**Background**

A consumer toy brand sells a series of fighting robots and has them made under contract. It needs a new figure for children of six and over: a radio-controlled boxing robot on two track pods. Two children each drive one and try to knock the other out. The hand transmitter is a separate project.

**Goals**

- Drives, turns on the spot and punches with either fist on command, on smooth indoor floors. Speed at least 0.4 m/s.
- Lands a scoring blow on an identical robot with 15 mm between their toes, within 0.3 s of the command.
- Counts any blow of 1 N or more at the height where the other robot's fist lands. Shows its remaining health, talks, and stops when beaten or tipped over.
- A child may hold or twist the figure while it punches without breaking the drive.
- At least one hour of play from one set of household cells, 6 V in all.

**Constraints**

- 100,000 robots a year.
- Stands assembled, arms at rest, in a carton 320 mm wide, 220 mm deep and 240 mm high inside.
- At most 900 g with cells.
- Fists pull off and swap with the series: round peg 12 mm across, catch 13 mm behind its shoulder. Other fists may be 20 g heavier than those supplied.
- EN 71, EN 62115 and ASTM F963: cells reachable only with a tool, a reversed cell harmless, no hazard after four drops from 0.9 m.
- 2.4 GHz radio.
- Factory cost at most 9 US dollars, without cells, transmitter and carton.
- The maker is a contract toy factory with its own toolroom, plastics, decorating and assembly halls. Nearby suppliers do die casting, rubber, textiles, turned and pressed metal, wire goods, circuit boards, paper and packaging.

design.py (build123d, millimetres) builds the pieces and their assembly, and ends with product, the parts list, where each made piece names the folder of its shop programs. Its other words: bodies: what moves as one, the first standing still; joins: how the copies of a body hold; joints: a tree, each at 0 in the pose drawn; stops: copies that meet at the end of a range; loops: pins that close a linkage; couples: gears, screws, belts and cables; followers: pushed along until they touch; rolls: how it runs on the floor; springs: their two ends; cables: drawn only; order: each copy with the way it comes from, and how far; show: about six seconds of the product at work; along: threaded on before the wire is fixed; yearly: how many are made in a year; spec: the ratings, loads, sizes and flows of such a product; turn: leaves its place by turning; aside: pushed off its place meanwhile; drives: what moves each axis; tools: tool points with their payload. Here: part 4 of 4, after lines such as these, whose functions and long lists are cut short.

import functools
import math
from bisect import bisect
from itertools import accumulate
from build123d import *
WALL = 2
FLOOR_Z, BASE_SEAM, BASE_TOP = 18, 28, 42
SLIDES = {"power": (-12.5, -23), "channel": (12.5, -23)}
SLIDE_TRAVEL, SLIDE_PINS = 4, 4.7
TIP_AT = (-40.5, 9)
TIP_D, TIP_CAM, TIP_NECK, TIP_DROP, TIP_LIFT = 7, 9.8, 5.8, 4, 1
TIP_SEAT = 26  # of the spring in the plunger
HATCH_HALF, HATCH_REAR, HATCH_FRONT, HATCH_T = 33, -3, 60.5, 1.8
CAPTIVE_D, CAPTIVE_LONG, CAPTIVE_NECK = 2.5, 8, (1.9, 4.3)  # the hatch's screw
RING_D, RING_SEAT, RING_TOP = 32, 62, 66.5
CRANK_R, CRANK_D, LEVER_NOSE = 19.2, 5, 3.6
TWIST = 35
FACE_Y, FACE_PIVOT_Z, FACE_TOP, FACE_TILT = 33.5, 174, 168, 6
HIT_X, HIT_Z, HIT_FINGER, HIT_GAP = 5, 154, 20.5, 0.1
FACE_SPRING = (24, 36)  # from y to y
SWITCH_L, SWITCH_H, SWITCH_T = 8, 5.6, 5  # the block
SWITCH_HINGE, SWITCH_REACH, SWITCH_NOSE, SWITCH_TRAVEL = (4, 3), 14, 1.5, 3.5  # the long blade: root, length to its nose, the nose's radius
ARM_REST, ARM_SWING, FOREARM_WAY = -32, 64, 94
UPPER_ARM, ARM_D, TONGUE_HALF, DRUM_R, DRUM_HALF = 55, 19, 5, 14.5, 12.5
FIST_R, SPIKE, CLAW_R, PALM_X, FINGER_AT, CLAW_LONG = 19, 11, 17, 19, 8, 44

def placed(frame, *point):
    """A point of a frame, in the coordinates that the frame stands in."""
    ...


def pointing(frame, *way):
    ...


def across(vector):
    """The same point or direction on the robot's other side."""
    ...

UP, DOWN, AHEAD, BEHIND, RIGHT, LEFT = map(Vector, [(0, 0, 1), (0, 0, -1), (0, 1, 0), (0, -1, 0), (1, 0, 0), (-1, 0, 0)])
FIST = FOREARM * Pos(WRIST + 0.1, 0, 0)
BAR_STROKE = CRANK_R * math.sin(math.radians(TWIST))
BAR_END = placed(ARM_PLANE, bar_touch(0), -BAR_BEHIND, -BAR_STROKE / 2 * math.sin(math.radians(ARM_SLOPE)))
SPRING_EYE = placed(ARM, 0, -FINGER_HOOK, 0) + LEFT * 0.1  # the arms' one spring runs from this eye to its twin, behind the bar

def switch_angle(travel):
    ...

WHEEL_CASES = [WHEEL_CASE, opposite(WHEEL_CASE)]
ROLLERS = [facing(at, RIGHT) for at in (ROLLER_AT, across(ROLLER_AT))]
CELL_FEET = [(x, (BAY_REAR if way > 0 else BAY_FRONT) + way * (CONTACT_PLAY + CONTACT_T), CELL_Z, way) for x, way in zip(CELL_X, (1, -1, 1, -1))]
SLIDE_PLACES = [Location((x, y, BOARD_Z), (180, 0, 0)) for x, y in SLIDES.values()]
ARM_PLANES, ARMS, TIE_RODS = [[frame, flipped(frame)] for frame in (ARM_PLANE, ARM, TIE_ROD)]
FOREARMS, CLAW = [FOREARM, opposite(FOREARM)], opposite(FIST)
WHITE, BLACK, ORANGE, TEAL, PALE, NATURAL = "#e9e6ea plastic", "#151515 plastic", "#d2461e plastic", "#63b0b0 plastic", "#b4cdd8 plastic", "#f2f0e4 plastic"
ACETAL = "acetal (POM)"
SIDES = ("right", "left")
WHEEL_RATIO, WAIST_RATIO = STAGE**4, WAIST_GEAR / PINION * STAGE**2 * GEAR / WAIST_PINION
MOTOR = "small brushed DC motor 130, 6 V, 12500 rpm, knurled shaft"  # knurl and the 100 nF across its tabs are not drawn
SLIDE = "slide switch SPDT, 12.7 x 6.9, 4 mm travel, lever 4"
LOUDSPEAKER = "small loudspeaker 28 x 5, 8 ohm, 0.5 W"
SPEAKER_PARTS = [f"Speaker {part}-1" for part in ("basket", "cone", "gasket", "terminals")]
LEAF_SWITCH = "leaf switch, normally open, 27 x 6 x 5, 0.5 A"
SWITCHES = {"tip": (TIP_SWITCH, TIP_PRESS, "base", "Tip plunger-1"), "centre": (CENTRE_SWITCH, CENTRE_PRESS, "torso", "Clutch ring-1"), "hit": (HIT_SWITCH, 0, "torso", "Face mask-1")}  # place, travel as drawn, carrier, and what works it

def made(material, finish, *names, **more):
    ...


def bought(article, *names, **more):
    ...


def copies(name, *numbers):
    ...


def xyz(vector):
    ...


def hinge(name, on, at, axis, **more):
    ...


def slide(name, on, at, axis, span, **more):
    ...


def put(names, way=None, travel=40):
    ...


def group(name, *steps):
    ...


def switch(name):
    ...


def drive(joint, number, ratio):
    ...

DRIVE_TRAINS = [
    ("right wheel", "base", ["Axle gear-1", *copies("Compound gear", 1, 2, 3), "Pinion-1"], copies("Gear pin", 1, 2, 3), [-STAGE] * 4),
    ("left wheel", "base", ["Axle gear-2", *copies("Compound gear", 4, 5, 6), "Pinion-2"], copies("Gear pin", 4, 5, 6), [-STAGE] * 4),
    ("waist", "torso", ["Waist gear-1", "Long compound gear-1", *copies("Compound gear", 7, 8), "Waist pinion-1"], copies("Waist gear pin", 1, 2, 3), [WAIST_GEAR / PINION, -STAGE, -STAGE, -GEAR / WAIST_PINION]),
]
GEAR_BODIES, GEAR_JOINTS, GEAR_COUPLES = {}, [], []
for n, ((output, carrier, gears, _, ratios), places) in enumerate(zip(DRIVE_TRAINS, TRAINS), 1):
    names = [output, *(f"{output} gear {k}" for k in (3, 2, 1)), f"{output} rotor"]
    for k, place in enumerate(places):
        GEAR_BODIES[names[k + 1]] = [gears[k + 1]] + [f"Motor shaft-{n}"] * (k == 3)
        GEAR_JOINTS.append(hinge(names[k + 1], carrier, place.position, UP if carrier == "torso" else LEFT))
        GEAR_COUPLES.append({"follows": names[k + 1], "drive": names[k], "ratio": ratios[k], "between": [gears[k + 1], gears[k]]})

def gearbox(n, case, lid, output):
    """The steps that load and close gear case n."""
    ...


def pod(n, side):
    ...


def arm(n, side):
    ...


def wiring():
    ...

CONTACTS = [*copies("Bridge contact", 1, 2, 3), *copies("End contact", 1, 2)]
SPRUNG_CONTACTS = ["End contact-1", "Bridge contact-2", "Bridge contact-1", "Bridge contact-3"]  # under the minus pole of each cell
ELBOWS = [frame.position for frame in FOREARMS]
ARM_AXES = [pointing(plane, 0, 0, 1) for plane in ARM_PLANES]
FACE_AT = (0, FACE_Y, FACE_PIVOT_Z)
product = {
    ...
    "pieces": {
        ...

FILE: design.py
        **made(ACETAL, NATURAL, "Pinion", "Waist pinion", "Compound gear", "Long compound gear", "Axle gear", "Waist gear", "Spindle", "Clutch ring", "Chest lever", "Plunger bar", "Tip plunger", "Roller"),
        **made("TPE", "black rubber", "Tyre"),
        **made("PC", "clear", "Score lens", folder="lens"),
        **made("PC", "#2a1418 plastic", "Hit lens", folder="lens"),
        **made("cold-heading steel C10C", "nickel", "Axle"),
        **made("bolt steel 23MnB4", "zinc steel", "Shoulder pin"),
        **made("spring steel", "blackened steel", "Tie rod"),
        **made("steel DC01", "nickel", "Bridge contact", "End contact"),
        **made("spring steel", "steel", "Tip spring", "Clutch spring", "Face spring", "Arm spring"),
        **made("spring steel", "nickel", "Cell spring"),
        **made("FR4", "green plastic", "Main board"),
        **bought("TAPPING 2.6x20", "Elbow screw"),
        **bought("TAPPING 2.6x10", "Base screw", "Pod screw", "Pelvis screw", "Back screw", "Chest screw", "Stack screw", "Hood screw", "Forearm screw"),
        **bought("TAPPING 2.6x8", "Board screw", "Lug screw", "Spindle screw", "Keeper screw"),
        **bought("TAPPING 2.2x8", "Case screw", "Plate screw", "Dome screw", "Arm screw"),
        **bought("TAPPING 2.2x10", "Armour screw"),
        **bought("large or penny washer ISO7093 M3, 9 x 0.8, zinc steel", "Keeper washer", finish="zinc steel", material="steel", grams=0.35),
        **bought("captive pan head screw M2.5 x 8, necked to 1.9, DIN 7964", "Hatch screw", finish="nickel", material="steel", grams=0.45, threads=[{"male": True, "d": CAPTIVE_D, "pitch": 0.45, "from": [0, 0, -CAPTIVE_NECK[1]], "to": [0, 0, -CAPTIVE_LONG]}]),
        **bought("ISO4032 M2.5", "Hatch nut"),
        **bought("retaining washer for M2.5 captive screws, 5 x 0.2, spring steel", "Hatch washer", finish="nickel", material="spring steel", grams=0.02, flexible=True),
        **bought("DIN6799 10", "Lever clip"),
        **bought("ISO2338 2x12", "Gear pin"),
        **bought("ISO2338 2x14", "Waist gear pin"),
        **bought("hardened dowel pin 4 m6 x 35, steel, ISO 8734", "Tie pin", finish="ground steel", material="hardened steel, 60 HRC", grams=3.45),
        **bought("ISO2338 3x26", "Roller pin"),
        **bought("CELL AA", "Cell"),
        **bought("LED 3", "Hit LED"),
        **bought("RGB LED 3 mm, common cathode, 20 mA", "Score LED", finish="clear", material="acrylic", grams=0.15),
        **bought(MOTOR, "Motor", finish="zinc steel", material="steel", grams=16.6),
        **bought(MOTOR, "Motor shaft", finish="steel", material="steel", grams=0.27),
        **bought(SLIDE, "Slide switch", finish="zinc steel", material="steel", grams=1.54),
        **bought(SLIDE, "Slide lever", finish=BLACK, material="PA6", grams=0.3),
        **bought(LEAF_SWITCH, "Tip switch", "Centre switch", "Hit switch", finish="black plastic", material="pbt", grams=0.27),
        **bought(LEAF_SWITCH, "Tip switch lever", "Centre switch lever", "Hit switch lever", finish="silver-plated", material="phosphor bronze", grams=0.12),
        **bought(LEAF_SWITCH, "Tip switch terminals", "Centre switch terminals", "Hit switch terminals", finish="silver-plated", material="phosphor bronze", grams=0.1),
        **bought(LOUDSPEAKER, "Speaker basket", finish="zinc steel", material="zinc steel", grams=5.2),
        **bought(LOUDSPEAKER, "Speaker cone", finish="black", material="paper or polyester film", grams=0.16, flexible=True),
        **bought(LOUDSPEAKER, "Speaker gasket", finish="grey", material="grey board", grams=0.08),
        **bought(LOUDSPEAKER, "Speaker terminals", finish="green", material="epoxy board with solder pads", grams=0.03),
    },
    "bodies": {
        "base": ["Base tray-1"],
        **{f"{side} wheel": [f"Axle-{n}", f"Axle gear-{n}", f"Wheel-{n}", f"Tyre-{n}"] for n, side in enumerate(SIDES, 1)},
        **{f"{side} roller": [f"Roller-{n}"] for n, side in enumerate(SIDES, 1)},
        **{f"{name} slide": [f"Slide lever-{n}"] for n, name in enumerate(SLIDES, 1)},
        "tip plunger": ["Tip plunger-1"],
        **{f"{name} lever": [f"{name.title()} switch lever-1"] for name in SWITCHES},
        "torso": [
            *(f"{name}-1" for name in ("Torso back", "Torso front", "Right stack", "Left stack", "Waist gear case", "Waist gear lid", "Neck", "Neck panel", "Hood", "Hit lens", "Hit LED", "Hit switch", "Hit switch terminals", "Centre switch", "Centre switch terminals", "Face spring", "Arm spring", "Keeper washer", "Keeper screw", "Right dome", "Left dome", "Right yoke", "Left yoke")),
            *(copy for name in ("Back screw", "Chest screw", "Stack screw", "Hood screw") for copy in copies(name, 1, 2)),
            *SPEAKER_PARTS, "Motor-3", *copies("Waist gear pin", 1, 2, 3), *copies("Case screw", 5, 6), *copies("Dome screw", 1, 2, 3, 4), *copies("Shoulder pin", 1, 2, 3, 4),
        ],
        "plunger bar": ["Plunger bar-1"],
        "face": ["Face mask-1", "Hit plate-1", *copies("Plate screw", 1, 2)],
        **{f"{side} upper arm": [f"Upper arm A-{n}", f"Upper arm B-{n}", f"Arm screw-{n}"] for n, side in enumerate(SIDES, 1)},
        **{f"{side} tie rod": [f"Tie rod-{n}"] for n, side in enumerate(SIDES, 1)},
        "right forearm": ["Right forearm top-1", "Right forearm bottom-1", "Armour-1", "Tie pin-1", "Elbow screw-1", "Forearm screw-1", *(copy for name in ("Armour post", "Armour screw", "Spiked fist half") for copy in copies(name, 1, 2))],
        "left forearm": ["Left forearm top-1", "Left forearm bottom-1", "Tie pin-2", "Elbow screw-2", "Forearm screw-2", *copies("Claw wrist half", 1, 2), "Claw palm-1", *copies("Claw finger", 1, 2, 3), "Claw ball-1"],
        **GEAR_BODIES,
    },
    "joins": [
        *([f"{name}-{n}", f"Axle-{n}", "press"] for name in ("Axle gear", "Wheel") for n in (1, 2)),
        *([f"Tyre-{n}", f"Wheel-{n}", "press"] for n in (1, 2)),
        *([gears[4], f"Motor shaft-{n}", "press"] for n, (_, _, gears, _, _) in enumerate(DRIVE_TRAINS, 1)),
        *([f"Motor-{n}", case, "snap"] for n, case in enumerate(("Wheel gear case-1", "Wheel gear case-2", "Waist gear case-1"), 1)),
        *([pin, f"{side.title()} yoke-1", "press"] for n, side in enumerate(SIDES, 1) for pin in copies("Shoulder pin", 2 * n - 1, 2 * n)),
        *([f"Slide switch-{n}", "Main board-1", "solder"] for n in (1, 2)),
        *([contact, "Base tray-1", "press"] for contact in CONTACTS),
        *([f"Cell spring-{n}", contact, "solder"] for n, contact in enumerate(SPRUNG_CONTACTS, 1)),
        ["Base tray-1", "Hatch nut-1", "stake"], ["Lever clip-1", "Spindle-1", "snap"],
        ["Tip switch-1", "Base tray-1", "press"], ["Centre switch-1", "Waist gear case-1", "press"], ["Hit switch-1", "Neck-1", "press"],
        ["Neck panel-1", "Torso back-1", "glue"], ["Score lens-1", "Base cover-1", "glue"], ["Score LED-1", "Score lens-1", "glue"], ["Hit lens-1", "Hood-1", "glue"], ["Hit LED-1", "Hit lens-1", "glue"],
        *([f"{name}-1", f"{name}-2", "weld"] for name in ("Ball half", "Spiked fist half", "Claw wrist half")),  # ultrasonic; the ridges that melt are not drawn
        *(["Claw palm-1", f"Claw wrist half-{n}", "glue"] for n in (1, 2)),
        *([f"Claw finger-{n}", end, "glue"] for n in (1, 2, 3) for end in ("Claw palm-1", "Claw ball-1")),
        *([f"{fist}-{n}", f"{side} forearm {half}-1", "snap"] for fist, side in (("Spiked fist half", "Right"), ("Claw wrist half", "Left")) for n, half in ((1, "top"), (2, "bottom"))),  # ramps both ways: the fists are meant to pull off
    ],
    "joints": [
        *(hinge(f"{side} wheel", "base", case.position, LEFT) for side, case in zip(SIDES, WHEEL_CASES)),
        *(hinge(f"{side} roller", "base", place.position, LEFT) for side, place in zip(SIDES, ROLLERS)),
        *(slide(f"{name} slide", "base", place.position, RIGHT, [0, SLIDE_TRAVEL], holds_by=[f"Slide switch-{n}", f"Slide lever-{n}"]) for n, (name, place) in enumerate(zip(SLIDES, SLIDE_PLACES), 1)),
        slide("tip plunger", "base", (*TIP_AT, FLOOR_Z), UP, [-TIP_DROP, TIP_LIFT], lifted=True),
        hinge("waist", "base", (0, 0, RING_TOP), UP, moves="torso", range=[-TWIST, TWIST]),
        slide("plunger bar", "torso", (0, BAR_END.Y, BAR_END.Z), RIGHT, [-round(BAR_STROKE, 2), round(BAR_STROKE, 2)]),
        *(hinge(f"{side} shoulder", "torso", plane.position, axis, moves=f"{side} upper arm", range=[0, ARM_SWING]) for side, plane, axis in zip(SIDES, ARM_PLANES, ARM_AXES)),
        *(hinge(f"{side} elbow", f"{side} upper arm", at, -axis, moves=f"{side} forearm", range=[0, ARM_SWING]) for side, at, axis in zip(SIDES, ELBOWS, ARM_AXES)),
        *(hinge(f"{side} tie rod", "torso", place.position, axis, range=[0, ARM_SWING]) for side, place, axis in zip(SIDES, TIE_RODS, ARM_AXES)),
        hinge("face", "torso", FACE_AT, LEFT, range=[0, FACE_TILT]),
        *(hinge(f"{name} lever", carrier, placed(frame, *SWITCH_HINGE, SWITCH_T / 2), DOWN, range=[round(switch_angle(end) - switch_angle(travel), 1) for end in (0, SWITCH_TRAVEL)]) for name, (frame, travel, carrier, _) in SWITCHES.items()),
        *GEAR_JOINTS,
    ],
    "stops": [
        {"joint": "tip plunger", "at": -TIP_DROP, "between": ["Tip plunger-1", "Base tray-1"]},
        {"joint": "tip plunger", "at": TIP_LIFT, "between": ["Tip plunger-1", "Base cover-1"]},
        *({"joint": "waist", "at": at, "between": ["Torso front-1", "Chest lever-1"]} for at in (-TWIST, TWIST)),
        {"joint": "face", "at": 0, "between": ["Hit plate-1", "Keeper washer-1"]},
        {"joint": "face", "at": FACE_TILT, "between": ["Hit plate-1", "Torso front-1"]},
        *({"joint": f"{side} shoulder", "at": 0, "between": [f"Upper arm A-{n}", f"{side.title()} dome-1"]} for n, side in enumerate(SIDES, 1)),
    ],
    "loops": [
        {"between": ["plunger bar", "base"], "type": "slot", "at": xyz((0, CRANK_R, BAR_END.Z)), "axis": xyz(UP), "along": xyz(AHEAD)},
        *({"between": [f"{side} tie rod", f"{side} forearm"], "at": xyz(placed(place, UPPER_ARM, 0, 0)), "axis": xyz(axis)} for side, place, axis in zip(SIDES, TIE_RODS, ARM_AXES)),
    ],
    "couples": [
        *GEAR_COUPLES,
        # No gears: upper arm and tie rod are a parallelogram, which turns tie rod and elbow one to one with the shoulder
        *({"follows": f"{side} tie rod", "drive": f"{side} shoulder", "ratio": 1, "between": [f"Tie rod-{n}", f"Tie pin-{n}"]} for n, side in enumerate(SIDES, 1)),
        *({"follows": f"{side} elbow", "drive": f"{side} shoulder", "ratio": 1, "between": [f"Tie pin-{n}", f"Tie rod-{n}"]} for n, side in enumerate(SIDES, 1)),
    ],
    "followers": [
        *({"joint": f"{side} shoulder", "between": [f"Upper arm A-{n}", "Plunger bar-1"], "toward": -1} for n, side in enumerate(SIDES, 1)),
        *({"joint": f"{name} lever", "between": [f"{name.title()} switch lever-1", cam], "toward": -1} for name, (*_, cam) in SWITCHES.items()),
    ],
    "springs": [
        {"copy": "Tip spring-1", "from": ["tip plunger", [*TIP_AT, TIP_SEAT]], "to": ["base", [*TIP_AT, BASE_TOP - WALL]]},
        {"copy": "Face spring-1", "from": ["torso", [-HIT_X, FACE_SPRING[0], HIT_Z]], "to": ["face", [-HIT_X, FACE_SPRING[1], HIT_Z]]},
        {"copy": "Arm spring-1", "from": ["left upper arm", xyz(across(SPRING_EYE))], "to": ["right upper arm", xyz(SPRING_EYE)]},
    ],
    # Gears, clutch, spindle, crank pin, the bar's guides and its balls run in silicone grease.
    # The processor times each punch from the centre switch, drives back at 40% duty (500 Hz) until that changes over, brakes, and creeps to the change-over; after a knock or a restart the switch tells it which way the middle lies.
    "drives": [drive("right wheel", 1, WHEEL_RATIO), drive("left wheel", 2, WHEEL_RATIO), drive("waist", 3, WAIST_RATIO)],
    # The arms carry nothing but their fists: the payload is the allowance for a heavier fist of the series
    "tools": [{"on": f"{side.title()} forearm top-1", "at": xyz(placed(frame, tip, 0, 0)), "payload_kg": 0.02} for side, frame, tip in zip(SIDES, (FIST, CLAW), (2 * FIST_R + 2 + SPIKE, PALM_X + CLAW_LONG))],
    "rolls": {"along": [0, 1, 0], "wheels": [["right wheel", "Tyre-1"], ["left wheel", "Tyre-2"], ["right roller", "Roller-1"], ["left roller", "Roller-2"]]},
    # Rails. 6 V from four AA cells, through two soldered leads, a 2 A resettable fuse and the power slide: 1 A for each motor stalled. A diode trips the fuse if the cells lie backwards.
    # 3.3 V, 40 mA, from the regulator on the board, for processor, radio, lights and switches; a diode and 220 uF before it ride out a bouncing cell.
    # Each motor has a bridge of 4 A transistors and a resettable fuse against a stall, which holds 0.35 A for a wheel and 0.5 A for the waist. Left wheel: Q11 to Q14, F2, socket "left motor". Right wheel: Q31 to Q34, F4, socket "right motor".
    # Waist: Q21 to Q26, F3, socket "waist motor"; at rest this bridge shorts the motor and so brakes it.
    # Speaker: Q4 and 22 ohm in series, so 0.2 A and 0.32 W at most, socket "speaker". Hit light: processor output, socket "hit light". Score light: three processor outputs, socket "score".
    # Hit, centre and tip-over switch: processor inputs, sockets "hit", "centre" and "tip". The power slide cuts all drives.
    "cables": wiring(),  # only the wires are drawn: their keyed plugs, and the slack that lets the shells open, are left out
    "order": [
        *pod(1, "right"), *pod(2, "left"),
        group("board", put("Main board-1"), put(["Slide switch-1", "Slide lever-1"], DOWN, 10), put(["Slide switch-2", "Slide lever-2"], DOWN, 10)),
        group("score light", put("Score lens-1"), put("Score LED-1", DOWN, 10)),
        group("deck", put("Base cover-1"), put("@score light", DOWN, 25)),
        group("waist gearbox", *gearbox(3, "Waist gear case-1", "Waist gear lid-1", "Waist gear-1"), put(switch("Centre"), UP, 20)),
        group(
            "waist", put("Pelvis-1"), put("Spindle-1", DOWN, 90), put(copies("Spindle screw", 1, 2), DOWN, 25), put("Waist ring-1", UP, 70), put("@waist gearbox", UP, 45),
            {**put("Clutch ring-1", UP), "aside": {"Centre switch lever-1": [-1, 0, 0]}}, put("Clutch spring-1", UP), put("Chest lever-1", UP), put("Lever clip-1", BEHIND, 20),
        ),
        *arm(1, "right"), *arm(2, "left"),
        group("hit light", put("Hit lens-1"), put("Hit LED-1", DOWN, 10)),
        group("hood", put("Hood-1"), put("@hit light", DOWN, 45)),
        group("head", put("Neck-1"), put(SPEAKER_PARTS, UP), put(switch("Hit"), UP), put("Face spring-1", AHEAD, 20), put("Face mask-1", AHEAD, 20), put("@hood", UP, 45), put(copies("Hood screw", 1, 2), DOWN)),
        group("back", put("Torso back-1"), put("Neck panel-1", BEHIND, 20), put(["Right stack-1", "Left stack-1"], BEHIND), put(copies("Stack screw", 1, 2), AHEAD, 50)),
        # The chest lies face down in a nest, and each unit drops into its own seat there. The arms hang forward, with their fingers clear of the bar, until the spring is hooked in.
        # The plugs of head, waist motor and centre switch are fed down the spindle before the back goes on, and plugged in before the base is closed.
        group(
            "figure", put("Torso front-1"), put("@waist", BEHIND, 90), put("@right arm", BEHIND, 140), put("@left arm", BEHIND, 140),
            put("Plunger bar-1", BEHIND, 60), put("Arm spring-1", BEHIND, 20),
            put("@head", BEHIND, 90), put("@back", BEHIND, 60), put(copies("Back screw", 1, 2), BEHIND, 60), put(copies("Chest screw", 1, 2), AHEAD, 60),
            put("Tail cone-1", DOWN, 25), put("@deck", DOWN, 25), put(copies("Pelvis screw", 1, 2, 3), DOWN, 30),
        ),
        *(group(f"sprung contact {n}", put(contact), put(f"Cell spring-{n}", AHEAD * foot[3], 10)) for n, (contact, foot) in enumerate(zip(SPRUNG_CONTACTS, CELL_FEET), 1)),
        put("Base tray-1"),
        *(put(f"@sprung contact {n}", DOWN, 30) for n in (1, 2, 3, 4)), put("End contact-2", DOWN, 30), put("Hatch nut-1", UP, 15),
        put("Tip plunger-1", UP, 45), put("Tip spring-1", UP, 20), put(switch("Tip"), UP, 20),
        put("@board", UP, 30), put(copies("Board screw", 1, 2), UP, 20),
        put("@right pod", UP, 60), put("@left pod", UP, 60), put(copies("Lug screw", *range(1, 7)), UP, 45),
        put("@figure", UP), put(copies("Base screw", 1, 2, 3, 4), DOWN),
        put("Ball half-1", RIGHT), put("Ball half-2", LEFT),
        put("Hit plate-1", AHEAD), put(copies("Plate screw", 1, 2), AHEAD, 20), put("Keeper washer-1", AHEAD, 20), put("Keeper screw-1", AHEAD, 30),
        group("spiked fist", put("Spiked fist half-1"), put("Spiked fist half-2", pointing(FIST, 0, 0, -1), 10)),
        group("claw", put("Claw wrist half-1"), put("Claw wrist half-2", pointing(CLAW, 0, 0, -1), 10), put("Claw palm-1", pointing(CLAW, 1, 0, 0), 10), put(copies("Claw finger", 1, 2, 3), pointing(CLAW, 1, 0, 0), 25), put("Claw ball-1", pointing(CLAW, 1, 0, 0), 15)),
        put("@spiked fist", pointing(FIST, 1, 0, 0), 25), put("@claw", pointing(CLAW, 1, 0, 0), 25),
        put(copies("Cell", 1, 2, 3, 4), DOWN), put("Hatch washer-1", DOWN, 10),
        {"put": ["Hatch-1"], "turn": {"at": [0, HATCH_FRONT, FLOOR_Z + HATCH_T], "axis": [1, 0, 0], "angle": 8}, "path": [[0, -2.6, -0.37], [0, 0, -30]]},
        put("Hatch screw-1", DOWN, 15),  # driven once through its washer, it stays with the hatch
    ],
    "show": [
        {"light": True, "move": {"roll": 120}, "seconds": 1.2},
        {"move": {"waist": TWIST}, "seconds": 0.7},
        {"move": {"waist": -TWIST}, "seconds": 1.1},
        {"move": {"waist": TWIST}, "seconds": 1},
        {"move": {"waist": 0}, "seconds": 0.6},
        {"move": {"face": FACE_TILT}, "seconds": 0.2},
        {"move": {"face": 0}, "seconds": 0.2},
        {"move": {"roll": 0}, "seconds": 1},
    ],
    "spec": {"grams": 780, "volts": 6},
}
